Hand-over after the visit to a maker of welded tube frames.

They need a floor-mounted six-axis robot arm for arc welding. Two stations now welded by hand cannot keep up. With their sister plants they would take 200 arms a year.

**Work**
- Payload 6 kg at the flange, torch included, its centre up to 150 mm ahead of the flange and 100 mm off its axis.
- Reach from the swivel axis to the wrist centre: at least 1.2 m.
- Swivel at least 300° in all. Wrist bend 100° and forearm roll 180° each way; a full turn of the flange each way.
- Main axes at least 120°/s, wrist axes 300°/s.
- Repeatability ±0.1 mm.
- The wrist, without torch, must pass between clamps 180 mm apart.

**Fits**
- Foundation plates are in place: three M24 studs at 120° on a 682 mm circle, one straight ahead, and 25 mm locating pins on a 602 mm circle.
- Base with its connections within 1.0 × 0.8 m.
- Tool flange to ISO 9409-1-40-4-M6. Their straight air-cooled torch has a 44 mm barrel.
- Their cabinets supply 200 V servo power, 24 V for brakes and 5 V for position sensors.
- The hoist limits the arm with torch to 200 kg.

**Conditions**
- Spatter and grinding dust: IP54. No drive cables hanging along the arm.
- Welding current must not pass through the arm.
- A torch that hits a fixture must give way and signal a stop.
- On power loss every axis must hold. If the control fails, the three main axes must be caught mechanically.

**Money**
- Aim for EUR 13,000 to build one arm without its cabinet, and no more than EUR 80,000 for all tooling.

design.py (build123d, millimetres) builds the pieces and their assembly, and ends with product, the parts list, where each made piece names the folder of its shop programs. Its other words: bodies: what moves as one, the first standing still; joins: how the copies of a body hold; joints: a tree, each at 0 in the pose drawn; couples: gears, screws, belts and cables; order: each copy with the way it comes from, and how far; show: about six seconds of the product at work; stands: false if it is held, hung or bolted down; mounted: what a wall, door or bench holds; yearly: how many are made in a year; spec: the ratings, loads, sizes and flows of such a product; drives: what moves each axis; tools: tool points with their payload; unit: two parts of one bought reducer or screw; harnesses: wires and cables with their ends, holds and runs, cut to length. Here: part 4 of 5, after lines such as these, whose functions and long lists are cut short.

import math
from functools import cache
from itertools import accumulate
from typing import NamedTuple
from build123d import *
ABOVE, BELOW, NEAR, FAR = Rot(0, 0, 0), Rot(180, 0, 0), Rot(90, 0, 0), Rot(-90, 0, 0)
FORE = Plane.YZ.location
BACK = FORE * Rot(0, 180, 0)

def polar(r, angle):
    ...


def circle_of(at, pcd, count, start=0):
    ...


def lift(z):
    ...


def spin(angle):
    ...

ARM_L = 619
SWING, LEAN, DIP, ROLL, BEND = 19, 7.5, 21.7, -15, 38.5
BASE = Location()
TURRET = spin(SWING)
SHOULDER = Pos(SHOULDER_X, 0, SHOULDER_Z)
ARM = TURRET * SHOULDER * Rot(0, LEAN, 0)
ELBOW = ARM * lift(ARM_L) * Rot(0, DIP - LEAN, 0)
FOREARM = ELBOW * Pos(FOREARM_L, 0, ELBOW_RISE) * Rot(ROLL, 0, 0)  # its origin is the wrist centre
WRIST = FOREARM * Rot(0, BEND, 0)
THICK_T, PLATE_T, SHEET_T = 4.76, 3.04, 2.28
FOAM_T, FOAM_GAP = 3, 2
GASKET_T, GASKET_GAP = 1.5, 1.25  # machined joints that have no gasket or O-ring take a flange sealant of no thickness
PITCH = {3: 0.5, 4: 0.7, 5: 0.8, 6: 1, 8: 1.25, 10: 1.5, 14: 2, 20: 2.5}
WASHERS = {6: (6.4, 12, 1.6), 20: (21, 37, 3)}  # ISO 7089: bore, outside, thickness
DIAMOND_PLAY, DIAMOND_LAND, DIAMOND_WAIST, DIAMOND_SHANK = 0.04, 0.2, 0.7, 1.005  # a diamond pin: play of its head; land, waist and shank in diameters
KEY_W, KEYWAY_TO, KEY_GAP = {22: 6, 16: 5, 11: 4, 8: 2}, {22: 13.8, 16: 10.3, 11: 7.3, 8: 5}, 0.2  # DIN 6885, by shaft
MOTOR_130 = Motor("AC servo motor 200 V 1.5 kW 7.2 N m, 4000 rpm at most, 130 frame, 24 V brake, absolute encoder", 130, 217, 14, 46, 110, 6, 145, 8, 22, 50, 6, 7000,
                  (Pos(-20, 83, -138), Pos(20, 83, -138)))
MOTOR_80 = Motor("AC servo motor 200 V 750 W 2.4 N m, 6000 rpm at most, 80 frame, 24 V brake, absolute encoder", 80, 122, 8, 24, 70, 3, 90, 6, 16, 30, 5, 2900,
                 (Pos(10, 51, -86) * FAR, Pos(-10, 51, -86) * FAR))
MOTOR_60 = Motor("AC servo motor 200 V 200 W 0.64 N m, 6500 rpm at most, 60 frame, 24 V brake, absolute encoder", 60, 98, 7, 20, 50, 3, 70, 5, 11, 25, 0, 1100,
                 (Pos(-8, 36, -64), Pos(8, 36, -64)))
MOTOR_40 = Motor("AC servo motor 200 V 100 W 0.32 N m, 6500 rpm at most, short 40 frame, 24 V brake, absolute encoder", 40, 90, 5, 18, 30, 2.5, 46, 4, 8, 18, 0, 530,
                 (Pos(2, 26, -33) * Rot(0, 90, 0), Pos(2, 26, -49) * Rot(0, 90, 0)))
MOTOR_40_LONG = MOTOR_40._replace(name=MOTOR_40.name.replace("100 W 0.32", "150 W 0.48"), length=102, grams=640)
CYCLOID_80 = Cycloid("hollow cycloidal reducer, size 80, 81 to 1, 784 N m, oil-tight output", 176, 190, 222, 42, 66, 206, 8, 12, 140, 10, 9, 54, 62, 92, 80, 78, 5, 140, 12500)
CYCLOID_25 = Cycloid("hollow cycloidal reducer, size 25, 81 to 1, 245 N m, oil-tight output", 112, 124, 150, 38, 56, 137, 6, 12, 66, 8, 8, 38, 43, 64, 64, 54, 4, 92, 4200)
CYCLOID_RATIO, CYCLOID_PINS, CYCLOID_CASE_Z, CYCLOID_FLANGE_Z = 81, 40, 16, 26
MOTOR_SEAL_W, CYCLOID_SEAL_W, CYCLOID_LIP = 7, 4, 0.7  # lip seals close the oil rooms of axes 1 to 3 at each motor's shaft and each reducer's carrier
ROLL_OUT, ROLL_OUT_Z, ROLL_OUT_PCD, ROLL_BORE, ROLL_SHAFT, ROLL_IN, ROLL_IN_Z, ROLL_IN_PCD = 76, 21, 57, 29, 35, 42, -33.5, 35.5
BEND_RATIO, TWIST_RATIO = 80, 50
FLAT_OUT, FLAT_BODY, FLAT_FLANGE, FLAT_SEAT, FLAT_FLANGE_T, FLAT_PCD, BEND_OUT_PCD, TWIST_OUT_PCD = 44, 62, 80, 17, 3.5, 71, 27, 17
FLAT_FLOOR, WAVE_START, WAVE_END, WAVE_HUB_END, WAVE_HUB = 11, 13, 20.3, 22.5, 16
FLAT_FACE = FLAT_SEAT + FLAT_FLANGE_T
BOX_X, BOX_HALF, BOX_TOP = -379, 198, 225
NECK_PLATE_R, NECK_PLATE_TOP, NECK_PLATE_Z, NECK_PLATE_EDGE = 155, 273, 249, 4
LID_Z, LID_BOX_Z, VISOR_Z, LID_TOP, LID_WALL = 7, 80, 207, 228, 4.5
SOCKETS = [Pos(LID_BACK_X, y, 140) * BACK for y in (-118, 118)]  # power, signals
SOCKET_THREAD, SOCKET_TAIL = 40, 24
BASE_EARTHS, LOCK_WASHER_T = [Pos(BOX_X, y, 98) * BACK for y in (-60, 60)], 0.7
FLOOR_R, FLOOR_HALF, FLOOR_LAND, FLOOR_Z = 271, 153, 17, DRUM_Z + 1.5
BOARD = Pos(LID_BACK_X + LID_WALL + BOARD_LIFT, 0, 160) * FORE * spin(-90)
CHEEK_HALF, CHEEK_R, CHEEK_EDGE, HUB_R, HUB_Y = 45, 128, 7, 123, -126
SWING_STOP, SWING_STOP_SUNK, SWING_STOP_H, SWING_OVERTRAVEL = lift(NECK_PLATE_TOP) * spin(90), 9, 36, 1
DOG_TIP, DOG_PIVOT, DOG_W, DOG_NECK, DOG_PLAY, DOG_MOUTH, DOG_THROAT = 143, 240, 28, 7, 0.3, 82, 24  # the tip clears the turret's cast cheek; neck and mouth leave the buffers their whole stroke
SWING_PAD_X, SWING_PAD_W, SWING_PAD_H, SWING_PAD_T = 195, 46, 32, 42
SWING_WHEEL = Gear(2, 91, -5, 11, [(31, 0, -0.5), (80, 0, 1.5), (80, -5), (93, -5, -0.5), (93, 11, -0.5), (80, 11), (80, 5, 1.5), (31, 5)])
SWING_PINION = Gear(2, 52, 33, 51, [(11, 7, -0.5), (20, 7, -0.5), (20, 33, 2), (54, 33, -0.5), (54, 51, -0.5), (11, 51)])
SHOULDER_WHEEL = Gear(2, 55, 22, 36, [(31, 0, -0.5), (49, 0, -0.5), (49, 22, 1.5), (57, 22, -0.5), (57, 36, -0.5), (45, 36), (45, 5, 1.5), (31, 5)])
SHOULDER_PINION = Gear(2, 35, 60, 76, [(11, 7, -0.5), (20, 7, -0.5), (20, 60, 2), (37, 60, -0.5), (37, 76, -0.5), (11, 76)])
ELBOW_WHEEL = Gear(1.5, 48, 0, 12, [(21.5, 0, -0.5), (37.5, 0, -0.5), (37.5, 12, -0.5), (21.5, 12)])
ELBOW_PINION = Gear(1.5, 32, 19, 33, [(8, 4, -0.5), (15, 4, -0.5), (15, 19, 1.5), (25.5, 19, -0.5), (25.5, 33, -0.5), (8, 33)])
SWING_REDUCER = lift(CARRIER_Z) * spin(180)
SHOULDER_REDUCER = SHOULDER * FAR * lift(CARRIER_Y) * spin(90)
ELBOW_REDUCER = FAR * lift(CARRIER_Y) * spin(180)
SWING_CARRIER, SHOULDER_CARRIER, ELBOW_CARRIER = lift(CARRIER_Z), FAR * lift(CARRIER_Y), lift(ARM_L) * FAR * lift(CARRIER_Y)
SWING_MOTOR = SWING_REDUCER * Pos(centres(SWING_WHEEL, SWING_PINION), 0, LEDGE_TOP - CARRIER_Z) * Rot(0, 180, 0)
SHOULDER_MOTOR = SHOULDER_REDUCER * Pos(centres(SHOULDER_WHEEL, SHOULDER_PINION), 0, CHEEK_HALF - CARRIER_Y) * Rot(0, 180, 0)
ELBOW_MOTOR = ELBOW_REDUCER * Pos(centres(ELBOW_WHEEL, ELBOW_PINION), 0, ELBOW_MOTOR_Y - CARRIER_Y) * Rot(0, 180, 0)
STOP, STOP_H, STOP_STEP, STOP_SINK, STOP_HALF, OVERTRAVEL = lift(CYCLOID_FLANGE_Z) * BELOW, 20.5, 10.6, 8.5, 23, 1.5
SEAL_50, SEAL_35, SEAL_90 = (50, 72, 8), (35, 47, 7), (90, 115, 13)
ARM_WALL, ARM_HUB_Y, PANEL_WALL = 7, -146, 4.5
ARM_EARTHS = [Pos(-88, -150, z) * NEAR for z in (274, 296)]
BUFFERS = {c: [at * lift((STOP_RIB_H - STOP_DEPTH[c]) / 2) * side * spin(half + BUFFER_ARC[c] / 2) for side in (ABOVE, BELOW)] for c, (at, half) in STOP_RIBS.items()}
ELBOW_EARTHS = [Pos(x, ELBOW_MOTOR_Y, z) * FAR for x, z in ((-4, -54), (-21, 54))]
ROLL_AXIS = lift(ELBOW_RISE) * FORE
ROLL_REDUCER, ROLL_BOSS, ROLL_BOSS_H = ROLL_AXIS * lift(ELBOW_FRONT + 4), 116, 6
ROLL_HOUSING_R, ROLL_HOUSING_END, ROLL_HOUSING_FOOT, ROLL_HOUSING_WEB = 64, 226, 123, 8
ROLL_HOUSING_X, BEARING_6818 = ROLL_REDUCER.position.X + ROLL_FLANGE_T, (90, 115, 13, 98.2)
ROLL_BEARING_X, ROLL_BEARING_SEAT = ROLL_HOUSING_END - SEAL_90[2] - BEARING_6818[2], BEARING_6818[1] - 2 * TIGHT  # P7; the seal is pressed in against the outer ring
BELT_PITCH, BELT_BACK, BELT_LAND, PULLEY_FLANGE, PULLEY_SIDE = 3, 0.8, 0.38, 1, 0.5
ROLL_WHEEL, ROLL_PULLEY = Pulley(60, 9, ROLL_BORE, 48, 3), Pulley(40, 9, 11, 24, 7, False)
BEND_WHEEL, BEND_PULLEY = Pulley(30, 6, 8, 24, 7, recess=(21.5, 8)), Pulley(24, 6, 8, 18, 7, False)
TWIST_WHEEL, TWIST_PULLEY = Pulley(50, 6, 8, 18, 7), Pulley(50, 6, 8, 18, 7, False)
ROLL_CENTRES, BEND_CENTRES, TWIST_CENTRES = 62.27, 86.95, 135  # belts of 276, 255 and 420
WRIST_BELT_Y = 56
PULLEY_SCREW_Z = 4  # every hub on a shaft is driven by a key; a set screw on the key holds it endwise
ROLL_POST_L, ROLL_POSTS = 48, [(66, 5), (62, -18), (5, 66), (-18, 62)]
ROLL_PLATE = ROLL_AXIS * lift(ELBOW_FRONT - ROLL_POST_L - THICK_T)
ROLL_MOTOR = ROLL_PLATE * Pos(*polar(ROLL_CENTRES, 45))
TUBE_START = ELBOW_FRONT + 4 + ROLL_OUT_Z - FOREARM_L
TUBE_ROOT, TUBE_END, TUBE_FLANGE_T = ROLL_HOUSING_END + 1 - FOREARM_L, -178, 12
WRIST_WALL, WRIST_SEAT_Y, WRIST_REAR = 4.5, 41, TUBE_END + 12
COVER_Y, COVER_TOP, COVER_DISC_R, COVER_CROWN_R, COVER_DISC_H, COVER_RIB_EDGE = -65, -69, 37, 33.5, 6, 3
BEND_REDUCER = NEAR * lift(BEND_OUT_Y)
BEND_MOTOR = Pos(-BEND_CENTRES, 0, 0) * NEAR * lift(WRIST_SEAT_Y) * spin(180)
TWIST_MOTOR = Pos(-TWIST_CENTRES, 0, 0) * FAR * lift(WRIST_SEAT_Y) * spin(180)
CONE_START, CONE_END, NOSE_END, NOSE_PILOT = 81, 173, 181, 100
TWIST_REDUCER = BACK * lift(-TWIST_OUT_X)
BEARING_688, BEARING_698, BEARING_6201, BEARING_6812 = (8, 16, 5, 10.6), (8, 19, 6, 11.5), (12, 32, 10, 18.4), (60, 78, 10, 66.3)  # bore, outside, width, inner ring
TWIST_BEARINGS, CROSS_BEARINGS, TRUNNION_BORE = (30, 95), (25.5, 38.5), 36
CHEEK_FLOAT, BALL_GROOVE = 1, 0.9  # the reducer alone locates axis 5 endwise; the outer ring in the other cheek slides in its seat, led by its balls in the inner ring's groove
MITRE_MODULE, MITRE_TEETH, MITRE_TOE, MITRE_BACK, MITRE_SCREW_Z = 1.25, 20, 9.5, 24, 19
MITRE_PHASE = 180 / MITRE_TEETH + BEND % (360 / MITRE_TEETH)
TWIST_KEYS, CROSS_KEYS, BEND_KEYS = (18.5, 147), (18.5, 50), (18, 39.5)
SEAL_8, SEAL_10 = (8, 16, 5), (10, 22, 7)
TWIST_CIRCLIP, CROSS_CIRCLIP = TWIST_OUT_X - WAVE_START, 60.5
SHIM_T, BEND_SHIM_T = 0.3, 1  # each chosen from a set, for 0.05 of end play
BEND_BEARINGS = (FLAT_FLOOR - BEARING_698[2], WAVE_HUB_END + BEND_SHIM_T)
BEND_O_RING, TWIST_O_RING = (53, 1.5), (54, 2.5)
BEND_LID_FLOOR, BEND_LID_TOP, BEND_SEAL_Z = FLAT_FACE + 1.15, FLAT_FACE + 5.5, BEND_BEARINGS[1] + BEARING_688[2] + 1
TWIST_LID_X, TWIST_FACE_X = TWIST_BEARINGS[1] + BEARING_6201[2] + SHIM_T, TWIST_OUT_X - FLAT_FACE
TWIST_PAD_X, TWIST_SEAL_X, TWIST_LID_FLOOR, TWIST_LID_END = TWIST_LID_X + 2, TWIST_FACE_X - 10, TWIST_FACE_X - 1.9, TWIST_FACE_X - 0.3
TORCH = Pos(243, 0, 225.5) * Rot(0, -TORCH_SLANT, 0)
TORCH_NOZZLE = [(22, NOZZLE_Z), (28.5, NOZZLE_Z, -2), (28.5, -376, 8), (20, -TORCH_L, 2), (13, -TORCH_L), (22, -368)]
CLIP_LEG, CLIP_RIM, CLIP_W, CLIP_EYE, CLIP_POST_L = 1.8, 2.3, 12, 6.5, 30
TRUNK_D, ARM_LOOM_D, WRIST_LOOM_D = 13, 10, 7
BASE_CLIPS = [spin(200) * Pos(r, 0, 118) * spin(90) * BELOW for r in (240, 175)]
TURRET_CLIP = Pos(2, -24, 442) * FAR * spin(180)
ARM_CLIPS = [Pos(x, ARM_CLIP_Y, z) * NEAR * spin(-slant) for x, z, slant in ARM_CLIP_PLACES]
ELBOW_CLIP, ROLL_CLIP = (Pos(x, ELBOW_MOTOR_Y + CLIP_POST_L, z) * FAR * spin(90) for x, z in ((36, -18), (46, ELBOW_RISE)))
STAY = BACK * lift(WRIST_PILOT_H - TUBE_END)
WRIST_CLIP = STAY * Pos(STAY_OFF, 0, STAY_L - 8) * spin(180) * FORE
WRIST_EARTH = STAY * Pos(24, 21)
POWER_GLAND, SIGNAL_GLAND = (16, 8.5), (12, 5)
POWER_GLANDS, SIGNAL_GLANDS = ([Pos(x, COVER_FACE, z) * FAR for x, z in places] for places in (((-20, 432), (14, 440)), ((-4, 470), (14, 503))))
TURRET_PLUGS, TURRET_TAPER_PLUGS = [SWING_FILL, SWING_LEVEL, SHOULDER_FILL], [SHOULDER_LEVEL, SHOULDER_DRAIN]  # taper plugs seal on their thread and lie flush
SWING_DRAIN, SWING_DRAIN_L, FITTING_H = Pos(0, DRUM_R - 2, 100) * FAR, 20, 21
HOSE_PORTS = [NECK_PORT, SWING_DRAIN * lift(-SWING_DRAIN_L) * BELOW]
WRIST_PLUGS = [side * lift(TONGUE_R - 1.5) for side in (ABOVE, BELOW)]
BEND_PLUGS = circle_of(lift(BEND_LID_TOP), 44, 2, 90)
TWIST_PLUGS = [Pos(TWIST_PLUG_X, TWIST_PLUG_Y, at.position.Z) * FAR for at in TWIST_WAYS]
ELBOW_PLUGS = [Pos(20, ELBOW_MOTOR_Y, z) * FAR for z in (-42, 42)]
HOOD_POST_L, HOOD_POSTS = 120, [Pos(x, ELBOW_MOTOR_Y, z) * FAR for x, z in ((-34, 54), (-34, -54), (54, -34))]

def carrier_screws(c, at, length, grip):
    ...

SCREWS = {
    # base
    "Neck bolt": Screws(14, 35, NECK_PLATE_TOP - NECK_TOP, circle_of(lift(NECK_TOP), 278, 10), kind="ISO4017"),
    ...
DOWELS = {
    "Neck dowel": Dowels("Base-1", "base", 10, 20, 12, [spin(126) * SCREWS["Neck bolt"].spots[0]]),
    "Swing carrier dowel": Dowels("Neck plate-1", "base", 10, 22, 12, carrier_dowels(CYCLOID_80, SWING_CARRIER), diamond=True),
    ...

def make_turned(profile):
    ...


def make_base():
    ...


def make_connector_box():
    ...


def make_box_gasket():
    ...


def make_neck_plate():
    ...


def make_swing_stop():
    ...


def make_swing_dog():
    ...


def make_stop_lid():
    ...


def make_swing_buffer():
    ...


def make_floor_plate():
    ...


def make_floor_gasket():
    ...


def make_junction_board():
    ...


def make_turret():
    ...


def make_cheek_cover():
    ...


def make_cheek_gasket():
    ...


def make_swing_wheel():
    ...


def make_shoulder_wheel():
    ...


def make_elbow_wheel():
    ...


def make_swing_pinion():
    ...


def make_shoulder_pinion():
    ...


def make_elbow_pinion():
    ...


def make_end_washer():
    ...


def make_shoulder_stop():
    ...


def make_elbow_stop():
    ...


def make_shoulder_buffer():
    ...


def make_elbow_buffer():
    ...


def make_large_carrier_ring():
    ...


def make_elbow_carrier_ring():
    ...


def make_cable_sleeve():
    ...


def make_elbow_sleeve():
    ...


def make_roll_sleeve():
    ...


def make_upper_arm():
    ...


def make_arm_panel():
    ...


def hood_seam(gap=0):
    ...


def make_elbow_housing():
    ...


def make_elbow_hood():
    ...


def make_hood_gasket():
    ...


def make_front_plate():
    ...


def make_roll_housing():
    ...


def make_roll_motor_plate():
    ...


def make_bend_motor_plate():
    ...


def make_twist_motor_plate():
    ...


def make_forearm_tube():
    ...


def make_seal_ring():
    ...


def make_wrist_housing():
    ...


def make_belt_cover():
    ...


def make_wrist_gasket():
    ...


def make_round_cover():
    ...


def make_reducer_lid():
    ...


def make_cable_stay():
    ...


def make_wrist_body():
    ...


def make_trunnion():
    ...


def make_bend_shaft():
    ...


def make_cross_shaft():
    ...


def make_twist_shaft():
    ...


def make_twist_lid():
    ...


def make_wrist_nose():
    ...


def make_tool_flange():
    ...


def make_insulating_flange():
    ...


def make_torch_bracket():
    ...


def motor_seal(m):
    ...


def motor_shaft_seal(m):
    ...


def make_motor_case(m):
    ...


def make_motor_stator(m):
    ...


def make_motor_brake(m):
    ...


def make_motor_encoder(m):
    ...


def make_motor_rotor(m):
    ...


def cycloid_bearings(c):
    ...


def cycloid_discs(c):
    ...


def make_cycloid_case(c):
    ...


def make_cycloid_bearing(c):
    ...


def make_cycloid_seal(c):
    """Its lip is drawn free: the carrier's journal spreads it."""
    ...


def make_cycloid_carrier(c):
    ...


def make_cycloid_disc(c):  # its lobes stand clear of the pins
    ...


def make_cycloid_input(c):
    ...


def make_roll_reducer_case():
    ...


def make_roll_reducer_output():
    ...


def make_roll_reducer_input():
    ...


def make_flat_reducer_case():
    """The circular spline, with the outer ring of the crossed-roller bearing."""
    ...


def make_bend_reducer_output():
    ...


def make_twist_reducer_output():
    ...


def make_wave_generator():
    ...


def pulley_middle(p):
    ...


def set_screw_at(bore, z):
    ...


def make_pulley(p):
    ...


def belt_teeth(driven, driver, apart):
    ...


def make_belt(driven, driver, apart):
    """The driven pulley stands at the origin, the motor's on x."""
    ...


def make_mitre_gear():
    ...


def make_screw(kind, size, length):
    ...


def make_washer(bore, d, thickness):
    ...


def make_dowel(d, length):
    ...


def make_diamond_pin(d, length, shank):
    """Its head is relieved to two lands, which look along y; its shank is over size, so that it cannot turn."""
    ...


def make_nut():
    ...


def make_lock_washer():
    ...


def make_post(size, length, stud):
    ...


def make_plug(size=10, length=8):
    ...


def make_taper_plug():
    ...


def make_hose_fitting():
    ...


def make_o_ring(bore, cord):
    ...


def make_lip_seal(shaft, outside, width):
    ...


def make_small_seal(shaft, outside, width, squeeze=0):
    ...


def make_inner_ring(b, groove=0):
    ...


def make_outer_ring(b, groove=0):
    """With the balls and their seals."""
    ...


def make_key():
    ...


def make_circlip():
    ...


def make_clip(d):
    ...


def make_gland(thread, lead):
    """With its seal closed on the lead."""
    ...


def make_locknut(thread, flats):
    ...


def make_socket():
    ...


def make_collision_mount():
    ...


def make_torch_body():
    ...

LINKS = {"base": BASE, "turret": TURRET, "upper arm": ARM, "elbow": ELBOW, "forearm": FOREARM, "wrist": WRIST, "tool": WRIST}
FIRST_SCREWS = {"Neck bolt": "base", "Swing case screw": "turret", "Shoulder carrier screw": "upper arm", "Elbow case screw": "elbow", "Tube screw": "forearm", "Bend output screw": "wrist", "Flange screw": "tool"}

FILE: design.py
LINK_OF = dict(zip(SCREWS, accumulate((FIRST_SCREWS.get(name) for name in SCREWS), lambda link, new: new or link)))

LARGE_CASES, SMALL_CASE = [TURRET * SWING_REDUCER, TURRET * SHOULDER_REDUCER], ELBOW * ELBOW_REDUCER
LARGE_CARRIERS, SMALL_CARRIER = [SWING_CARRIER, ARM * SHOULDER_CARRIER], ARM * ELBOW_CARRIER
LARGE_MOTORS = [TURRET * SWING_MOTOR * spin(180), TURRET * SHOULDER_MOTOR]
LARGE_ROTORS = [TURRET * SWING_MOTOR * spin(180 / SWING_PINION.teeth), TURRET * SHOULDER_MOTOR * spin(180 / SHOULDER_PINION.teeth)]
MOTOR_3, ROTOR_3 = ELBOW * ELBOW_MOTOR * spin(-90), ELBOW * ELBOW_MOTOR * spin(180 / ELBOW_PINION.teeth)
MOTOR_4, ROTOR_4, REDUCER_4 = ELBOW * ROLL_MOTOR * spin(180), ELBOW * ROLL_MOTOR, ELBOW * ROLL_REDUCER
MOTOR_5, ROTOR_5, MOTOR_6 = FOREARM * BEND_MOTOR, FOREARM * BEND_MOTOR * spin(180 / BEND_PULLEY.teeth), FOREARM * TWIST_MOTOR
REDUCER_5, REDUCER_6, SHAFT_6 = FOREARM * BEND_REDUCER, WRIST * TWIST_REDUCER, WRIST * FORE * spin(MITRE_PHASE)
ROLL_BELT_Z = ROLL_IN_Z + ROLL_WHEEL.hub_l - pulley_middle(ROLL_WHEEL)
PULLEY_4 = REDUCER_4 * Pos(*polar(ROLL_CENTRES, 45), ROLL_BELT_Z - pulley_middle(ROLL_PULLEY))
WRIST_PULLEYS = [ROTOR_5 * lift(WRIST_BELT_Y - WRIST_SEAT_Y - pulley_middle(BEND_PULLEY)), MOTOR_6 * lift(WRIST_BELT_Y - WRIST_SEAT_Y - pulley_middle(TWIST_PULLEY)),
                 FOREARM * FAR * lift(-WRIST_BELT_Y - pulley_middle(BEND_WHEEL)), FOREARM * FAR * lift(WRIST_BELT_Y - pulley_middle(TWIST_WHEEL))]
MITRE_GEARS = [WRIST * FAR * spin(-BEND), SHAFT_6]
KEYS = [shaft * lift(z) for shaft, places in ((SHAFT_6, TWIST_KEYS), (MITRE_GEARS[0], CROSS_KEYS), (REDUCER_5, BEND_KEYS)) for z in places]
SET_SCREWS = [*(at * set_screw_at(8, PULLEY_SCREW_Z) for at in WRIST_PULLEYS), *(at * set_screw_at(8, MITRE_SCREW_Z) for at in MITRE_GEARS),
              PULLEY_4 * set_screw_at(ROLL_PULLEY.bore, PULLEY_SCREW_Z)]
PINION_ENDS = [at * lift(g.end) for at, g in zip((*LARGE_ROTORS, ROTOR_3), (SWING_PINION, SHOULDER_PINION, ELBOW_PINION))]
PLUGS = [*(TURRET * at for at in TURRET_PLUGS), *(ELBOW * at for at in ELBOW_PLUGS)]
TAPER_PLUGS = [*(TURRET * at for at in TURRET_TAPER_PLUGS), SWING_DRAIN]
REDUCER_PLUGS = [*(REDUCER_5 * at for at in BEND_PLUGS), *(WRIST * at for at in TWIST_PLUGS)]
CLIP_NUT = FOREARM * SCREWS["Wrist clip screw"].spots[0] * lift(-SHEET_T) * BELOW
SWING_PADS = [SWING_STOP * Pos(SWING_PAD_X, side * (DOG_W + SWING_PAD_T) / 2) for side in (1, -1)]
EARTH_POINTS = [*BASE_EARTHS, *(ARM * at for at in ARM_EARTHS), *(ELBOW * at for at in ELBOW_EARTHS), FOREARM * WRIST_EARTH]


def fitted(name, piece=None):
    s = SCREWS[name]
    return [LINKS[LINK_OF[name]] * at * lift(s.grip) * (piece or make_screw(s.kind, s.size, s.length)) for at in s.spots]


def washers(name):
    s = SCREWS[name]
    return each([LINKS[LINK_OF[name]] * at * lift(s.grip - WASHERS[s.size][2]) for at in s.spots], make_washer(*WASHERS[s.size]))


def pressed(name):
    p = DOWELS[name]
    return each([LINKS[p.link] * at * lift(-p.depth) for at in p.spots], make_diamond_pin(p.d, p.length, p.depth) if p.diamond else make_dowel(p.d, p.length))


def each(places, piece):
    return [at * piece for at in places]


if __name__ == "__main__":
    assembly = Compound(children=[
        BASE * make_base(),  # Base-1
        BASE * make_connector_box(),  # Connector box-1
        FORE * lift(BOX_X - (GASKET_GAP + GASKET_T) / 2) * make_box_gasket(),  # Box gasket-1
        BASE * make_neck_plate(),  # Neck plate-1

        lift(FLOOR_Z - FOAM_GAP - SHEET_T) * make_floor_plate(),  # Floor plate-1
        lift(FLOOR_Z - (FOAM_GAP + FOAM_T) / 2) * make_floor_gasket(),  # Floor gasket-1
        BOARD * make_junction_board(),  # Junction board-1
        SOCKETS[0] * make_socket(),  # Power socket-1
        SOCKETS[1] * make_socket(),  # Signal socket-1
        *each([at * lift(-LID_WALL - 4) for at in SOCKETS], make_locknut(SOCKET_THREAD, 46)),  # Socket nut
        *washers("Box bolt"),  # Box washer
        *washers("Insulator screw"),  # Insulator washer
        *washers("Elbow motor screw"),  # Elbow motor washer
        *each(EARTH_POINTS, make_lock_washer()),  # Earth lock washer
        *each([lift(NECK_PLATE_Z), ARM * FAR * lift(ARM_HUB_Y)], make_cable_sleeve()),  # Cable sleeve
        TURRET * make_turret(),  # Turret-1
        TURRET * NEAR * lift(-CHEEK_HALF - GASKET_GAP - PLATE_T) * make_cheek_cover(),  # Cheek cover-1
        TURRET * NEAR * lift(-CHEEK_HALF - (GASKET_GAP + GASKET_T) / 2) * make_cheek_gasket(),  # Cheek gasket-1
        *each([TURRET * at for at in POWER_GLANDS], make_gland(*POWER_GLAND)),  # Cable gland
        *each([TURRET * at * lift(-PLATE_T - 4) for at in POWER_GLANDS], make_locknut(POWER_GLAND[0], 19)),  # Gland nut
        *each([TURRET * at for at in SIGNAL_GLANDS], make_gland(*SIGNAL_GLAND)),  # Signal gland
        *each([TURRET * at * lift(-PLATE_T - 4) for at in SIGNAL_GLANDS], make_locknut(SIGNAL_GLAND[0], 15)),  # Signal gland nut
        ARM * make_upper_arm(),  # Upper arm-1
        ARM * make_arm_panel(),  # Arm panel-1
        ARM * lift(ARM_L) * FAR * lift(ARM_HUB_Y) * make_elbow_sleeve(),  # Elbow sleeve-1
        ELBOW * make_elbow_housing(),  # Elbow housing-1
        ELBOW * make_elbow_hood(),  # Elbow hood-1
        ELBOW * hood_seam((FOAM_GAP - FOAM_T) / 2).location * make_hood_gasket(),  # Hood gasket-1
        ELBOW * make_front_plate(),  # Front plate-1
        ELBOW * ROLL_AXIS * make_roll_housing(),  # Roll housing-1
        ELBOW * ROLL_PLATE * make_roll_motor_plate(),  # Roll motor plate-1
        FOREARM * make_forearm_tube(),  # Forearm tube-1
        FOREARM * FORE * lift(TUBE_ROOT) * make_seal_ring(),  # Seal ring-1
        FOREARM * FORE * lift(TUBE_START) * make_roll_sleeve(),  # Roll sleeve-1
        FOREARM * make_wrist_housing(),  # Wrist housing-1
        FOREARM * make_belt_cover(),  # Belt cover-1
        FOREARM * NEAR * lift(-WRIST_SEAT_Y - (GASKET_GAP + GASKET_T) / 2) * make_wrist_gasket(),  # Wrist gasket-1
        FOREARM * NEAR * lift(-COVER_Y) * make_round_cover(),  # Round cover-1
        FOREARM * STAY * make_cable_stay(),  # Cable stay-1
        MOTOR_5 * make_bend_motor_plate(),  # Bend motor plate-1
        MOTOR_6 * make_twist_motor_plate(),  # Twist motor plate-1
        WRIST * make_wrist_body(),  # Wrist body-1
        WRIST * FAR * make_trunnion(),  # Trunnion-1
        MITRE_GEARS[0] * make_cross_shaft(),  # Cross shaft-1
        SHAFT_6 * make_twist_shaft(),  # Twist shaft-1
        REDUCER_5 * make_bend_shaft(),  # Bend shaft-1
        REDUCER_5 * make_reducer_lid(),  # Reducer lid-1
        REDUCER_5 * lift(WAVE_HUB_END) * make_washer(8.1, 10.4, BEND_SHIM_T),  # Bend shim-1
        *each(KEYS, make_key()),  # Key
        *each([SHAFT_6 * lift(TWIST_CIRCLIP), MITRE_GEARS[0] * lift(CROSS_CIRCLIP)], make_circlip()),  # Circlip
        WRIST * FORE * make_twist_lid(),  # Twist lid-1
        WRIST * FORE * lift(TWIST_LID_X - SHIM_T) * make_washer(27, 31.8, SHIM_T),  # Bearing shim-1
        WRIST * FORE * make_wrist_nose(),  # Wrist nose-1
        WRIST * FORE * make_tool_flange(),  # Tool flange-1
        WRIST * FORE * make_insulating_flange(),  # Insulating flange-1
        WRIST * make_collision_mount(),  # Collision mount-1
        WRIST * make_torch_bracket(),  # Torch bracket-1
        WRIST * TORCH * make_torch_body(),  # Torch body-1
        WRIST * TORCH * make_turned(TORCH_NOZZLE),  # Torch nozzle-1

        LARGE_CASES[0] * lift(CYCLOID_80.hub_end) * make_swing_wheel(),  # Swing wheel-1
        LARGE_CASES[1] * lift(CYCLOID_80.hub_end) * make_shoulder_wheel(),  # Shoulder wheel-1
        SMALL_CASE * lift(CYCLOID_25.hub_end) * make_elbow_wheel(),  # Elbow wheel-1
        LARGE_ROTORS[0] * make_swing_pinion(),  # Swing pinion-1
        LARGE_ROTORS[1] * make_shoulder_pinion(),  # Shoulder pinion-1
        ROTOR_3 * make_elbow_pinion(),  # Elbow pinion-1
        *each(PINION_ENDS, make_end_washer()),  # End washer
        *each(LARGE_MOTORS, make_motor_case(MOTOR_130)),  # Large motor case
        *each(LARGE_MOTORS, make_motor_stator(MOTOR_130)),  # Large motor stator
        *each(LARGE_MOTORS, make_motor_brake(MOTOR_130)),  # Large motor brake
        *each(LARGE_MOTORS, make_motor_encoder(MOTOR_130)),  # Large motor encoder
        *each(LARGE_ROTORS, make_motor_rotor(MOTOR_130)),  # Large motor rotor
        MOTOR_3 * make_motor_case(MOTOR_80),  # Elbow motor case-1
        MOTOR_3 * make_motor_stator(MOTOR_80),  # Elbow motor stator-1
        MOTOR_3 * make_motor_brake(MOTOR_80),  # Elbow motor brake-1
        MOTOR_3 * make_motor_encoder(MOTOR_80),  # Elbow motor encoder-1
        ROTOR_3 * make_motor_rotor(MOTOR_80),  # Elbow motor rotor-1
        MOTOR_4 * make_motor_case(MOTOR_60),  # Roll motor case-1
        MOTOR_4 * make_motor_stator(MOTOR_60),  # Roll motor stator-1
        MOTOR_4 * make_motor_brake(MOTOR_60),  # Roll motor brake-1
        MOTOR_4 * make_motor_encoder(MOTOR_60),  # Roll motor encoder-1
        ROTOR_4 * make_motor_rotor(MOTOR_60),  # Roll motor rotor-1
        MOTOR_5 * make_motor_case(MOTOR_40_LONG),  # Bend motor case-1
        MOTOR_5 * make_motor_stator(MOTOR_40_LONG),  # Bend motor stator-1
        MOTOR_5 * make_motor_brake(MOTOR_40_LONG),  # Bend motor brake-1
        MOTOR_5 * make_motor_encoder(MOTOR_40_LONG),  # Bend motor encoder-1
        ROTOR_5 * make_motor_rotor(MOTOR_40_LONG),  # Bend motor rotor-1
        MOTOR_6 * make_motor_case(MOTOR_40),  # Twist motor case-1
        MOTOR_6 * make_motor_stator(MOTOR_40),  # Twist motor stator-1
        MOTOR_6 * make_motor_brake(MOTOR_40),  # Twist motor brake-1
        MOTOR_6 * make_motor_encoder(MOTOR_40),  # Twist motor encoder-1
        MOTOR_6 * make_motor_rotor(MOTOR_40),  # Twist motor rotor-1
        *each(LARGE_CASES, make_cycloid_case(CYCLOID_80)),  # Large reducer case
        *each(LARGE_CASES, make_cycloid_input(CYCLOID_80)),  # Large reducer input
        *each(LARGE_CARRIERS, make_cycloid_carrier(CYCLOID_80)),  # Large reducer carrier
        *each([case * at for case in LARGE_CASES for at in cycloid_bearings(CYCLOID_80)], make_cycloid_bearing(CYCLOID_80)),  # Large reducer bearing
        *each([carrier * at for carrier in LARGE_CARRIERS for at in cycloid_discs(CYCLOID_80)], make_cycloid_disc(CYCLOID_80)),  # Large reducer disc
        *each([case * lift(CYCLOID_CASE_Z) for case in LARGE_CASES], make_cycloid_seal(CYCLOID_80)),  # Large reducer seal
        SMALL_CASE * make_cycloid_case(CYCLOID_25),  # Elbow reducer case-1
        SMALL_CASE * make_cycloid_input(CYCLOID_25),  # Elbow reducer input-1
        SMALL_CARRIER * make_cycloid_carrier(CYCLOID_25),  # Elbow reducer carrier-1
        *each([SMALL_CASE * at for at in cycloid_bearings(CYCLOID_25)], make_cycloid_bearing(CYCLOID_25)),  # Elbow reducer bearing
        *each([SMALL_CARRIER * at for at in cycloid_discs(CYCLOID_25)], make_cycloid_disc(CYCLOID_25)),  # Elbow reducer disc
        SMALL_CASE * lift(CYCLOID_CASE_Z) * make_cycloid_seal(CYCLOID_25),  # Elbow reducer seal-1
        REDUCER_4 * make_roll_reducer_case(),  # Roll reducer case-1
        REDUCER_4 * spin(ROLL) * make_roll_reducer_output(),  # Roll reducer output-1
        REDUCER_4 * spin(45) * make_roll_reducer_input(),  # Roll reducer input-1
        REDUCER_5 * make_flat_reducer_case(),  # Bend reducer case-1
        WRIST * BEND_REDUCER * make_bend_reducer_output(),  # Bend reducer output-1
        REDUCER_5 * make_wave_generator(),  # Bend reducer input-1
        REDUCER_6 * make_flat_reducer_case(),  # Twist reducer case-1
        REDUCER_6 * make_twist_reducer_output(),  # Twist reducer output-1
        REDUCER_6 * spin(180 - MITRE_PHASE) * make_wave_generator(),  # Twist reducer input-1
        REDUCER_4 * spin(45) * lift(ROLL_IN_Z + ROLL_WHEEL.hub_l) * BELOW * make_pulley(ROLL_WHEEL),  # Roll wheel-1
        PULLEY_4 * make_pulley(ROLL_PULLEY),  # Roll pulley-1
        WRIST_PULLEYS[0] * make_pulley(BEND_PULLEY),  # Bend pulley-1
        WRIST_PULLEYS[1] * make_pulley(TWIST_PULLEY),  # Twist pulley-1
        WRIST_PULLEYS[2] * make_pulley(BEND_WHEEL),  # Bend wheel-1
        WRIST_PULLEYS[3] * make_pulley(TWIST_WHEEL),  # Twist wheel-1
        REDUCER_4 * spin(45) * lift(ROLL_BELT_Z - ROLL_WHEEL.belt / 2) * make_belt(ROLL_WHEEL, ROLL_PULLEY, ROLL_CENTRES),  # Roll belt-1
        FOREARM * NEAR * spin(180) * lift(WRIST_BELT_Y - BEND_WHEEL.belt / 2) * make_belt(BEND_WHEEL, BEND_PULLEY, BEND_CENTRES),  # Bend belt-1
        FOREARM * FAR * spin(180) * lift(WRIST_BELT_Y - TWIST_WHEEL.belt / 2) * make_belt(TWIST_WHEEL, TWIST_PULLEY, TWIST_CENTRES),  # Twist belt-1
        *each(MITRE_GEARS, make_mitre_gear()),  # Mitre gear
        *each(SET_SCREWS, make_screw("ISO4026", 4, 5)),  # Set screw

        *each([WRIST * FAR * lift(y) for y in CROSS_BEARINGS], make_inner_ring(BEARING_698)),  # Cross bearing inner ring
        *each([WRIST * FAR * lift(y) for y in CROSS_BEARINGS], make_outer_ring(BEARING_698)),  # Cross bearing outer ring
        *each([WRIST * FORE * lift(x) for x in TWIST_BEARINGS], make_inner_ring(BEARING_6201)),  # Twist bearing inner ring
        *each([WRIST * FORE * lift(x) for x in TWIST_BEARINGS], make_outer_ring(BEARING_6201)),  # Twist bearing outer ring
        REDUCER_5 * lift(BEND_BEARINGS[0]) * make_inner_ring(BEARING_698),  # Bend bearing inner ring-1
        REDUCER_5 * lift(BEND_BEARINGS[0]) * make_outer_ring(BEARING_698),  # Bend bearing outer ring-1
        REDUCER_5 * lift(BEND_BEARINGS[1]) * make_inner_ring(BEARING_688),  # Lid bearing inner ring-1
        REDUCER_5 * lift(BEND_BEARINGS[1]) * make_outer_ring(BEARING_688),  # Lid bearing outer ring-1
        ELBOW * ROLL_AXIS * lift(ROLL_BEARING_X) * make_inner_ring(BEARING_6818, BALL_GROOVE),  # Roll bearing inner ring-1
        ELBOW * ROLL_AXIS * lift(ROLL_BEARING_X) * make_outer_ring(BEARING_6818, BALL_GROOVE),  # Roll bearing outer ring-1
        REDUCER_5 * lift(BEND_SEAL_Z + SEAL_8[2]) * BELOW * make_small_seal(*SEAL_8),  # Bend seal-1
        WRIST * FORE * lift(TWIST_SEAL_X) * make_lip_seal(*SEAL_10),  # Twist seal-1
        REDUCER_5 * lift((FLAT_FACE + BEND_LID_FLOOR) / 2) * make_o_ring(*BEND_O_RING),  # Bend lid O-ring-1
        WRIST * FORE * lift((TWIST_FACE_X + TWIST_LID_FLOOR) / 2) * make_o_ring(*TWIST_O_RING),  # Twist lid O-ring-1
        WRIST * FAR * lift(CROSS_BEARINGS[1] - 1) * BELOW * make_small_seal(*SEAL_8),  # Cross seal-1
        WRIST * FAR * lift(WRIST_SEAT_Y - BEARING_6812[2]) * make_inner_ring(BEARING_6812, BALL_GROOVE),  # Cheek bearing inner ring-1
        WRIST * FAR * lift(WRIST_SEAT_Y - BEARING_6812[2]) * make_outer_ring(BEARING_6812, BALL_GROOVE),  # Cheek bearing outer ring-1
        *each([lift(371) * BELOW, TURRET * SHOULDER * NEAR * lift(4), WRIST * BACK * lift(0.5 - NOSE_END)], make_lip_seal(*SEAL_50)),  # Lip seal
        ELBOW * NEAR * lift(45) * make_lip_seal(*SEAL_35),  # Elbow seal-1
        ELBOW * ROLL_AXIS * lift(ROLL_HOUSING_END) * BELOW * make_lip_seal(*SEAL_90),  # Roll seal-1
        *each([at * lift(CYCLOID_80.seat + 4.35) for at in LARGE_CASES], make_o_ring(CYCLOID_80.body - 3.5, 2)),  # Large case O-ring
        *each([at * lift(0.8) for at in LARGE_CARRIERS], make_o_ring(CYCLOID_80.bore + 6, 2)),  # Large carrier O-ring
        *each([at * lift(-0.6) for at in LARGE_MOTORS], make_o_ring(*motor_seal(MOTOR_130))),  # Large motor O-ring
        SMALL_CASE * lift(CYCLOID_25.seat + 4.35) * make_o_ring(CYCLOID_25.body - 3.5, 2),  # Elbow case O-ring-1
        SMALL_CARRIER * lift(0.8) * make_o_ring(CYCLOID_25.bore + 6, 2),  # Elbow carrier O-ring-1
        MOTOR_3 * lift(-0.6) * make_o_ring(*motor_seal(MOTOR_80)),  # Elbow motor O-ring-1
        *each([at * lift(MOTOR_130.pilot_h - MOTOR_SEAL_W) for at in LARGE_MOTORS], make_lip_seal(*motor_shaft_seal(MOTOR_130))),  # Large shaft seal
        MOTOR_3 * lift(MOTOR_80.pilot_h - MOTOR_SEAL_W) * make_lip_seal(*motor_shaft_seal(MOTOR_80)),  # Elbow shaft seal-1
        *each(PLUGS, make_plug()),  # Oil plug
        *each(TAPER_PLUGS, make_taper_plug()),  # Taper plug
        *each([WRIST * at for at in WRIST_PLUGS], make_plug()),  # Grease plug
        *each(REDUCER_PLUGS, make_plug(6, 4)),  # Reducer plug
        *each(HOSE_PORTS, make_hose_fitting()),  # Hose fitting
        *each([*BASE_CLIPS, TURRET * TURRET_CLIP], make_clip(TRUNK_D)),  # Trunk clip
        *each([*(ARM * at for at in ARM_CLIPS), ELBOW * ELBOW_CLIP], make_clip(ARM_LOOM_D)),  # Arm clip
        *each([FOREARM * WRIST_CLIP, ELBOW * ROLL_CLIP], make_clip(WRIST_LOOM_D)),  # Wrist clip
        CLIP_NUT * make_nut(),  # Clip nut-1
        *each([lift(NECK_PLATE_Z - THICK_T), ARM * FAR * lift(ARM_HUB_Y - THICK_T)], make_large_carrier_ring()),  # Large carrier ring
        ARM * lift(ARM_L) * FAR * lift(ARM_HUB_Y - THICK_T) * make_elbow_carrier_ring(),  # Elbow carrier ring-1
        SWING_STOP * make_swing_stop(),  # Swing stop-1
        SWING_STOP * make_swing_dog(),  # Swing dog-1
        SWING_STOP * lift(SWING_STOP_H) * make_stop_lid(),  # Stop lid-1
        *each(SWING_PADS, make_swing_buffer()),  # Swing buffer
        *each([ARM * at for at in BUFFERS[CYCLOID_80]], make_shoulder_buffer()),  # Shoulder buffer
        *each([ARM * at for at in BUFFERS[CYCLOID_25]], make_elbow_buffer()),  # Elbow buffer
        LARGE_CASES[1] * STOP * make_shoulder_stop(),  # Shoulder stop-1
        SMALL_CASE * STOP * make_elbow_stop(),  # Elbow stop-1
        *fitted("Elbow clip post", make_post(5, CLIP_POST_L, 8)),  # Elbow clip post
        *fitted("Roll post", make_post(5, ROLL_POST_L, 8)),  # Roll post
        *fitted("Hood post", make_post(5, HOOD_POST_L, 8)),  # Hood post
        *fitted("Neck bolt"),  # Neck bolt
        *fitted("Box bolt"),  # Box bolt
        *fitted("Box screw"),  # Box screw
        *fitted("Floor screw"),  # Floor screw
        *fitted("Board screw"),  # Board screw
        *fitted("Base clip screw"),  # Base clip screw
        *fitted("Earth screw"),  # Earth screw
        *fitted("Stop lid screw"),  # Stop lid screw
        *fitted("Swing carrier screw"),  # Swing carrier screw
        *fitted("Swing case screw"),  # Swing case screw
        *fitted("Swing wheel screw"),  # Swing wheel screw
        *fitted("Swing motor screw"),  # Swing motor screw
        *fitted("Swing pinion screw"),  # Swing pinion screw
        *fitted("Shoulder case screw"),  # Shoulder case screw
        *fitted("Shoulder wheel screw"),  # Shoulder wheel screw
        *fitted("Shoulder motor screw"),  # Shoulder motor screw
        *fitted("Shoulder pinion screw"),  # Shoulder pinion screw
        *fitted("Shoulder stop screw"),  # Shoulder stop screw
        *fitted("Turret clip screw"),  # Turret clip screw
        *fitted("Cheek cover screw"),  # Cheek cover screw
        *fitted("Shoulder carrier screw"),  # Shoulder carrier screw
        *fitted("Elbow carrier screw"),  # Elbow carrier screw
        *fitted("Arm clip screw"),  # Arm clip screw
        *fitted("Arm earth screw"),  # Arm earth screw
        *fitted("Panel screw"),  # Panel screw
        *fitted("Elbow case screw"),  # Elbow case screw
        *fitted("Elbow wheel screw"),  # Elbow wheel screw
        *fitted("Elbow motor screw"),  # Elbow motor screw
        *fitted("Elbow pinion screw"),  # Elbow pinion screw
        *fitted("Elbow stop screw"),  # Elbow stop screw
        *fitted("Front plate screw"),  # Front plate screw
        *fitted("Roll case screw"),  # Roll case screw
        *fitted("Roll wheel screw"),  # Roll wheel screw
        *fitted("Roll plate screw"),  # Roll plate screw
        *fitted("Roll motor screw"),  # Roll motor screw
        *fitted("Elbow clip screw"),  # Elbow clip screw
        *fitted("Elbow earth screw"),  # Elbow earth screw
        *fitted("Hood screw"),  # Hood screw
        *fitted("Tube screw"),  # Tube screw
        *fitted("Wrist screw"),  # Wrist screw
        *fitted("Stay screw"),  # Stay screw
        *fitted("Wrist earth screw"),  # Wrist earth screw
        *fitted("Wrist clip screw"),  # Wrist clip screw
        *fitted("Bend case screw"),  # Bend case screw
        *fitted("Bend motor screw"),  # Bend motor screw
        *fitted("Bend plate screw"),  # Bend plate screw
        *fitted("Twist motor screw"),  # Twist motor screw
        *fitted("Twist plate screw"),  # Twist plate screw
        *fitted("Round cover screw"),  # Round cover screw
        *fitted("Belt cover screw"),  # Belt cover screw
        *fitted("Bend output screw"),  # Bend output screw
        *fitted("Trunnion screw"),  # Trunnion screw
        *fitted("Twist lid screw"),  # Twist lid screw
        *fitted("Twist case screw"),  # Twist case screw
        *fitted("Nose screw"),  # Nose screw
        *fitted("Flange screw"),  # Flange screw
        *fitted("Insulator screw"),  # Insulator screw
        *fitted("Mount screw"),  # Mount screw
        *fitted("Bracket screw"),  # Bracket screw
        *fitted("Clamp screw"),  # Clamp screw
        *pressed("Neck dowel"),  # Neck dowel
        *pressed("Swing carrier dowel"),  # Swing carrier dowel
        *pressed("Swing case dowel"),  # Swing case dowel
        *pressed("Shoulder case dowel"),  # Shoulder case dowel
        *pressed("Shoulder carrier dowel"),  # Shoulder carrier dowel
        *pressed("Elbow carrier dowel"),  # Elbow carrier dowel
        *pressed("Elbow case dowel"),  # Elbow case dowel
        *pressed("Front plate dowel"),  # Front plate dowel
        *pressed("Front plate diamond pin"),  # Front plate diamond pin
        *pressed("Roll case dowel"),  # Roll case dowel
        *pressed("Tube dowel"),  # Tube dowel
        *pressed("Wrist dowel"),  # Wrist dowel
        *pressed("Bend output dowel"),  # Bend output dowel
        *pressed("Flange dowel"),  # Flange dowel
        *pressed("Tool dowel"),  # Tool dowel
        *pressed("Mount dowel"),  # Mount dowel
        *pressed("Bracket dowel"),  # Bracket dowel
        *pressed("Bracket diamond pin"),  # Bracket diamond pin
    ])


# ================================================================ the product's description
def point(at):
    return [round(v, 4) for v in at.position]


def way(at):
    return [round(v, 7) for v in at.z_axis.direction]


def copies(*names):
    return [f"{name}-{k + 1}" for name in names for k in range(len((SCREWS | DOWELS)[name].spots))]


def thread(d, at, start, end, male=False, pitch=None):
    return {"male": male, "d": d, "pitch": pitch or PITCH[d], "from": point(at * lift(start)), "to": point(at * lift(end))}


def made(material, finish, *names):
    return {name: {"folder": name.lower().replace(" ", "_"), "material": material, "finish": finish} for name in names}


def bought(name, material, finish, grams, threads=(), **more):
    return {"bought": name, "material": material, "finish": finish, "grams": round(grams, 1), "threads": list(threads), **more}


def motor_pieces(name, m):
    end = [thread(m.end_screw, lift(m.shaft_l), 0, -2.5 * m.end_screw)] if m.end_screw else []
    return {f"{name} case": bought(m.name, "aluminium", BLACK, 0.2 * m.grams), f"{name} stator": bought(m.name, "copper", "copper", 0.38 * m.grams),
            f"{name} brake": bought(m.name, "steel", "zinc steel", 0.17 * m.grams), f"{name} encoder": bought(m.name, "aluminium", BLACK, 0.05 * m.grams),
            f"{name} rotor": bought(m.name, "alloy steel", "bright steel", 0.2 * m.grams, end)}


def cycloid_pieces(name, c):
    return {f"{name} case": bought(c.name, "alloy steel", "blackened steel", 0.28 * c.grams), f"{name} bearing": bought(c.name, "bearing steel", "ground steel", 0.025 * c.grams),
            f"{name} disc": bought(c.name, "bearing steel", "ground steel", 0.12 * c.grams), f"{name} seal": bought(c.name, "rubber FKM", "black rubber", 0.003 * c.grams),
            f"{name} carrier": bought(c.name, "alloy steel", "grey steel", 0.38 * c.grams, (thread(c.carrier_screw, at, 0, -2 * c.carrier_screw) for at in carrier_screws(c, ABOVE, 0, 0).spots)),
            f"{name} input": bought(c.name, "alloy steel", "bright steel", 0.05 * c.grams, (thread(c.hub_screw, at, 0, -7.5) for at in circle_of(lift(c.hub_end), c.hub_pcd, 6)))}


def flat_reducer_pieces(name, ratio, torque, screw, pcd, start):
    sold = f"strain wave reducer, flat high-torque unit 17 with crossed roller bearing, {ratio} to 1, {torque} N m"
    return {f"{name} case": bought(sold, "alloy steel", "grey steel", 300), f"{name} input": bought(sold, "alloy steel", "bright steel", 60),
            f"{name} output": bought(sold, "bearing steel", "bright steel", 140, (thread(screw, at, 0, 10) for at in circle_of(ABOVE, pcd, 6, start)))}


def pulley_piece(p, grams):
    screw = [] if p is ROLL_WHEEL else [thread(4, lift(PULLEY_SCREW_Z) * FORE, KEYWAY_TO[p.bore], p.hub / 2)]
    return bought(f"timing pulley HTD 3M, {p.teeth} teeth, {p.belt} mm belt, bore {p.bore}" + " with keyway" * bool(screw) + ", ordered with a recess" * bool(p.recess), "aluminium 6061", "aluminium", grams, screw)


def belt_piece(driven, driver, apart):
    teeth = belt_teeth(driven, driver, apart)
    return bought(f"timing belt round-tooth 3 mm, {driver.belt} wide, endless, {teeth * BELT_PITCH} long, {teeth} teeth", "rubber", "black rubber", teeth * driver.belt / 150, flexible=True)


def post_piece(size, length, stud):
    return bought(f"male-female hexagon standoff M{size} x {length} + {stud}, steel", "steel", "zinc steel", size * size * length / 58,
                  [thread(size, ABOVE, 0, -stud, True), thread(size, lift(length), 0, -2 * size)])


def gland_pieces(gland, nut, size, lead):
    return {gland: bought(f"cable gland M{size} x 1.5, nickel-plated brass, IP68, for {lead:g} mm", "brass", "nickel", size * size / 10, [thread(size, ABOVE, 0, -8, True, 1.5)]),
            nut: bought(f"locknut M{size} x 1.5", "brass", "nickel", size / 4, [thread(size, ABOVE, 0, 4, pitch=1.5)])}


def seal_piece(size, kind="A"):
    return bought("rotary shaft seal {} x {} x {}, type {}, FKM".format(*size, kind), "rubber FKM", "black rubber", 0.75 * size[0])


def clip_piece(d):
    return bought(f"cushioned steel loom clamp {d} mm, for M5", "zinc steel", "zinc steel", 0.55 * d)


def socket_piece(use):
    return bought(f"circular bulkhead socket M40, {use}, IP67", "aluminium", "#9aa0b4 paint", 150, [thread(SOCKET_THREAD, ABOVE, 0, -SOCKET_TAIL, True, 1.5)])


def unit(name, number, *parts):
    return [f"{name} {part}-{number}" for part in parts]


def stator(name, number=1):
    return unit(name, number, "case", "stator", "brake", "encoder")


def bearing(name, number=1):
    return unit(name, number, "inner ring", "outer ring")


def put(what, side=None, travel=0):
    """A step of the assembly: these come from the way that side looks."""
    return {"put": [what] if isinstance(what, str) else what, **({"from": way(side), "travel": travel} if travel else {})}


def driven(*names):
    return [put(copies(name), LINKS[LINK_OF[name]] * SCREWS[name].spots[0], SCREWS[name].length + SCREWS[name].sink + 2) for name in names]


def set_screw(number):
    return put(f"Set screw-{number}", SET_SCREWS[number - 1], 10)


def oil_plug(number):
    return put(f"Oil plug-{number}", PLUGS[number - 1], 15)


def taper_plug(number):
    return put(f"Taper plug-{number}", TAPER_PLUGS[number - 1], 15)


def reducer_plug(number):
    return put(f"Reducer plug-{number}", REDUCER_PLUGS[number - 1], 25)


def key(number):
    return put(f"Key-{number}", KEYS[number - 1] * FORE, 5)


def dowels(*names):
    return [put(copies(name), LINKS[DOWELS[name].link] * DOWELS[name].spots[0], DOWELS[name].length + 2) for name in names]


def earthed(name, *numbers, travel=60):
    return [put([f"Earth lock washer-{k}" for k in numbers], EARTH_POINTS[numbers[0] - 1], travel), put(copies(name), EARTH_POINTS[numbers[0] - 1], travel)]


def group(name, *steps):
    return {"group": name, "steps": list(steps)}


def cycloid_group(axis, size, number, at):
    return group(f"{axis} reducer", put([*unit(f"{size} reducer", number, "case", "carrier", "input", "seal"), *(c for k in (2 * number - 1, 2 * number) for c in unit(f"{size} reducer", k, "bearing", "disc"))]),
                 put(f"{size} case O-ring-{number}", at, 50), put(f"{size} carrier O-ring-{number}", at * BELOW, 10), put(f"{axis} wheel-1", at, 20), *driven(f"{axis} wheel screw"))

def geared_motor_group(axis, size, number, washer, at):
    return group(f"{axis} motor", put([*stator(f"{size} motor", number), f"{size} motor rotor-{number}"]), put(f"{size} shaft seal-{number}", at, 60), put(f"{size} motor O-ring-{number}", at, 60),
                 put(f"{axis} pinion-1", at, 60), put(f"End washer-{washer}", at, 10), *driven(f"{axis} pinion screw"))


def belted_motor_group(axis, screw, at):
    motor = f"{axis} motor"
    return group(motor, put([*stator(motor), f"{motor} rotor-1"]), put(f"{motor} plate-1", at, 30), *driven(f"{motor} screw"), put(f"{axis} pulley-1", at, 30), set_screw(screw))


def hinge(name, on, moves, at, span=None):
    return {"name": name, "type": "hinge", "on": on, "moves": moves, "at": point(at), "axis": way(at), **({"range": [round(v, 1) for v in span]} if span else {})}


def moves(frame, *steps):
    return [point(Rot(*frame.orientation) * Pos(*step)) for step in steps]


GREY, BLACK, SLATE = "#a3a3a3 paint", "#1c1c1c paint", "#626680 paint"
SWING_RATIO, SHOULDER_RATIO, ELBOW_RATIO = (w.teeth / p.teeth for w, p in ((SWING_WHEEL, SWING_PINION), (SHOULDER_WHEEL, SHOULDER_PINION), (ELBOW_WHEEL, ELBOW_PINION)))

PIECES = {
    **{name: {"bought": f"{s.kind} M{s.size}x{s.length}"} for name, s in SCREWS.items()},
    **made("cast iron", BLACK, "Base"),
    **made("ductile iron", GREY, "Turret"),
    **made("aluminium A356", BLACK, "Connector box"),
    **made("aluminium A356", GREY, "Upper arm", "Arm panel", "Elbow housing", "Elbow hood", "Forearm tube", "Wrist housing", "Belt cover", "Wrist body"),
    **made("aluminium A356", SLATE, "Torch bracket"),
    **made("aluminium 6061-T6", GREY, "Neck plate", "Front plate", "Roll housing", "Round cover", "Wrist nose"),
    **made("aluminium 5052-H32", GREY, "Cheek cover"),
    **made("aluminium 5052-H32", BLACK, "Floor plate"),
    **made("steel DC01", "zinc steel", "Roll motor plate", "Bend motor plate", "Twist motor plate", "Cable stay", "End washer", "Stop lid"),
    **made("steel C45", "zinc steel", "Large carrier ring", "Elbow carrier ring"),
    **made("alloy steel 42CrMo4", "zinc steel", "Swing stop", "Swing dog"),
    **made("phenolic laminate", "brown plastic", "Insulating flange"),
    **made("TPU", "black rubber", "Swing buffer", "Shoulder buffer", "Elbow buffer"),
    **made("case-hardening steel 16MnCr5", "steel", "Swing wheel", "Shoulder wheel", "Elbow wheel", "Swing pinion", "Shoulder pinion", "Elbow pinion"),
    **made("steel C45", "steel", "Cable sleeve", "Elbow sleeve", "Trunnion", "Cross shaft", "Twist shaft", "Bend shaft", "Seal ring", "Shoulder stop", "Elbow stop"),
    **made("stainless steel 303", "stainless steel", "Tool flange"),
    **made("aluminium 6061-T6", "aluminium", "Roll sleeve", "Reducer lid", "Twist lid"),
    **made("rubber NBR", "black rubber", "Box gasket", "Cheek gasket", "Wrist gasket"),
    **made("foam", "grey plastic", "Hood gasket", "Floor gasket"),
    **made("FR4", "green plastic", "Junction board"),
    **motor_pieces("Large motor", MOTOR_130), **motor_pieces("Elbow motor", MOTOR_80), **motor_pieces("Roll motor", MOTOR_60),
    **motor_pieces("Bend motor", MOTOR_40_LONG), **motor_pieces("Twist motor", MOTOR_40),
    **cycloid_pieces("Large reducer", CYCLOID_80), **cycloid_pieces("Elbow reducer", CYCLOID_25),
    **{f"Roll reducer {part}": bought("strain wave reducer, hollow unit 25, 50 to 1, 39 N m, bore 29, tilting moment 258 N m, ordered with three dowel holes", "alloy steel", "grey steel", grams, threads) for part, grams, threads in (
        ("case", 1428, []), ("output", 420, [thread(4, at, 0, -6) for at in circle_of(lift(ROLL_OUT_Z), ROLL_OUT_PCD, 12)]),
        ("input", 200, [thread(3, at, 0, 4.5) for at in circle_of(lift(ROLL_IN_Z), ROLL_IN_PCD, 6)]))},
    **flat_reducer_pieces("Bend reducer", BEND_RATIO, 29, 5, BEND_OUT_PCD, 30), **flat_reducer_pieces("Twist reducer", TWIST_RATIO, 21, 4, TWIST_OUT_PCD, 0),
    "Roll wheel": pulley_piece(ROLL_WHEEL, 62), "Roll pulley": pulley_piece(ROLL_PULLEY, 32), "Bend wheel": pulley_piece(BEND_WHEEL, 14), "Bend pulley": pulley_piece(BEND_PULLEY, 10),
    "Twist wheel": pulley_piece(TWIST_WHEEL, 44), "Twist pulley": pulley_piece(TWIST_PULLEY, 33),
    "Roll belt": belt_piece(ROLL_WHEEL, ROLL_PULLEY, ROLL_CENTRES), "Bend belt": belt_piece(BEND_WHEEL, BEND_PULLEY, BEND_CENTRES), "Twist belt": belt_piece(TWIST_WHEEL, TWIST_PULLEY, TWIST_CENTRES),
    "Mitre gear": bought(f"mitre bevel gear, module {MITRE_MODULE}, {MITRE_TEETH} teeth, hardened and lapped, bore 8 with keyway", "alloy steel", "blackened steel", 26, [thread(4, lift(MITRE_SCREW_Z) * FORE, KEYWAY_TO[8], 9)]),
    "Set screw": {"bought": "ISO4026 M4x5"}, "Box washer": {"bought": "ISO7089 M20"}, "Insulator washer": {"bought": "ISO7089 M6"}, "Elbow motor washer": {"bought": "ISO7089 M6"},
    **{name: {"bought": f"ISO2338 {p.d}x{p.length}"} for name, p in DOWELS.items() if not p.diamond},
    **{name: bought(f"diamond locating pin {p.d} x {p.length}, shank {DIAMOND_SHANK * p.d:.2f}, hardened and ground", "steel", "bright", 0.005 * p.d ** 2 * p.length) for name, p in DOWELS.items() if p.diamond},
    "Earth lock washer": bought("serrated lock washer 6.4, outer teeth", "spring steel", "zinc steel", 0.3),
    "Bearing shim": bought("shim ring 27 x 31.8, from a set of 0.1 to 0.6", "spring steel", "bright steel", 0.5), "Clip nut": {"bought": "ISO4032 M5"},
    "Bend shim": bought("shim ring 8 x 10.4, from a set of 0.7 to 1.3", "spring steel", "bright steel", 0.3),
    "Key": bought("round-ended feather key 2 x 2 x 8", "steel C45", "steel", 0.3),
    "Circlip": bought("retaining ring for an 8 mm shaft", "spring steel", "blackened steel", 0.2, flexible=True),
    **{f"{name} bearing {part} ring": {"bought": f"BEARING {size}"} for name, size in (("Cross", 698), ("Bend", 698), ("Lid", 688), ("Twist", 6201)) for part in ("inner", "outer")},
    **{f"Cheek bearing {part} ring": bought("thin section bearing 60 x 78 x 10, radial, sealed, 11.4 kN", "bearing steel", "ground steel", grams) for part, grams in (("inner", 43), ("outer", 60))},
    **{f"Roll bearing {part} ring": bought("thin section bearing 90 x 115 x 13, radial, sealed, clearance C2, 19.5 kN", "bearing steel", "ground steel", grams) for part, grams in (("inner", 115), ("outer", 165))},
    "Lip seal": seal_piece(SEAL_50), "Elbow seal": seal_piece(SEAL_35), "Roll seal": seal_piece(SEAL_90, "AS with dust lip"),
    "Large shaft seal": seal_piece(motor_shaft_seal(MOTOR_130)), "Elbow shaft seal": seal_piece(motor_shaft_seal(MOTOR_80)),
    **{f"{name} seal": {**seal_piece(size), "grams": grams} for name, size, grams in (("Cross", SEAL_8, 1.5), ("Bend", SEAL_8, 1.5), ("Twist", SEAL_10, 4))},
    **{f"{name} lid O-ring": {"bought": "ORING {:g}x{:g}".format(*size)} for name, size in (("Bend", BEND_O_RING), ("Twist", TWIST_O_RING))},
    **{f"{size} {place} O-ring": {"bought": f"ORING {bore:g}x{cord:g}"} for size, c, m in (("Large", CYCLOID_80, MOTOR_130), ("Elbow", CYCLOID_25, MOTOR_80))
       for place, bore, cord in (("case", c.body - 3.5, 2), ("carrier", c.bore + 6, 2), ("motor", *motor_seal(m)))},
    **{f"{fill} plug": bought("screw plug DIN908 M10x1, steel, hexagon socket 5, with captive seal", "mild steel S235", "zinc steel", 7.3, [thread(10, ABOVE, -1.5, -8, True, 1)]) for fill in ("Oil", "Grease")},
    "Taper plug": bought("taper screw plug DIN 906 M10x1, steel, hexagon socket 5", "mild steel S235", "zinc steel", 4, [thread(10, ABOVE, 0, -8, True, 1)]),
    "Reducer plug": bought("screw plug M6, steel, hexagon socket 3, with captive seal", "mild steel S235", "zinc steel", 2.5, [thread(6, ABOVE, 0, -4, True)]),
    "Hose fitting": bought("push-in fitting M10x1 with sealing thread, 8 mm tube, straight, FKM seal", "brass", "nickel", 16, [thread(10, ABOVE, 0, -7, True, 1)]),
    "Trunk clip": clip_piece(TRUNK_D), "Arm clip": clip_piece(ARM_LOOM_D), "Wrist clip": clip_piece(WRIST_LOOM_D),
    "Elbow clip post": post_piece(5, CLIP_POST_L, 8),
    "Roll post": post_piece(5, ROLL_POST_L, 8), "Hood post": post_piece(5, HOOD_POST_L, 8),
    "Power socket": socket_piece("37 contacts, 13 A, 400 V, key A"), "Signal socket": socket_piece("37 signal contacts, 3 A, screened, key B"),
    "Socket nut": bought("locknut M40 x 1.5", "brass", "nickel", 20, [thread(SOCKET_THREAD, ABOVE, 0, 4, pitch=1.5)]),
    **gland_pieces("Cable gland", "Gland nut", *POWER_GLAND), **gland_pieces("Signal gland", "Signal gland nut", *SIGNAL_GLAND),
    "Collision mount": bought("magnetic torch collision mount for ISO 9409-1-40", "aluminium", "#a6a5a0 paint", 1900, (thread(8, at, 0, -14) for at in SCREWS["Bracket screw"].spots)),
    **{f"Torch {part}": bought("straight machine welding torch, air-cooled", "brass", SLATE, grams) for part, grams in (("body", 1300), ("nozzle", 300))},
}
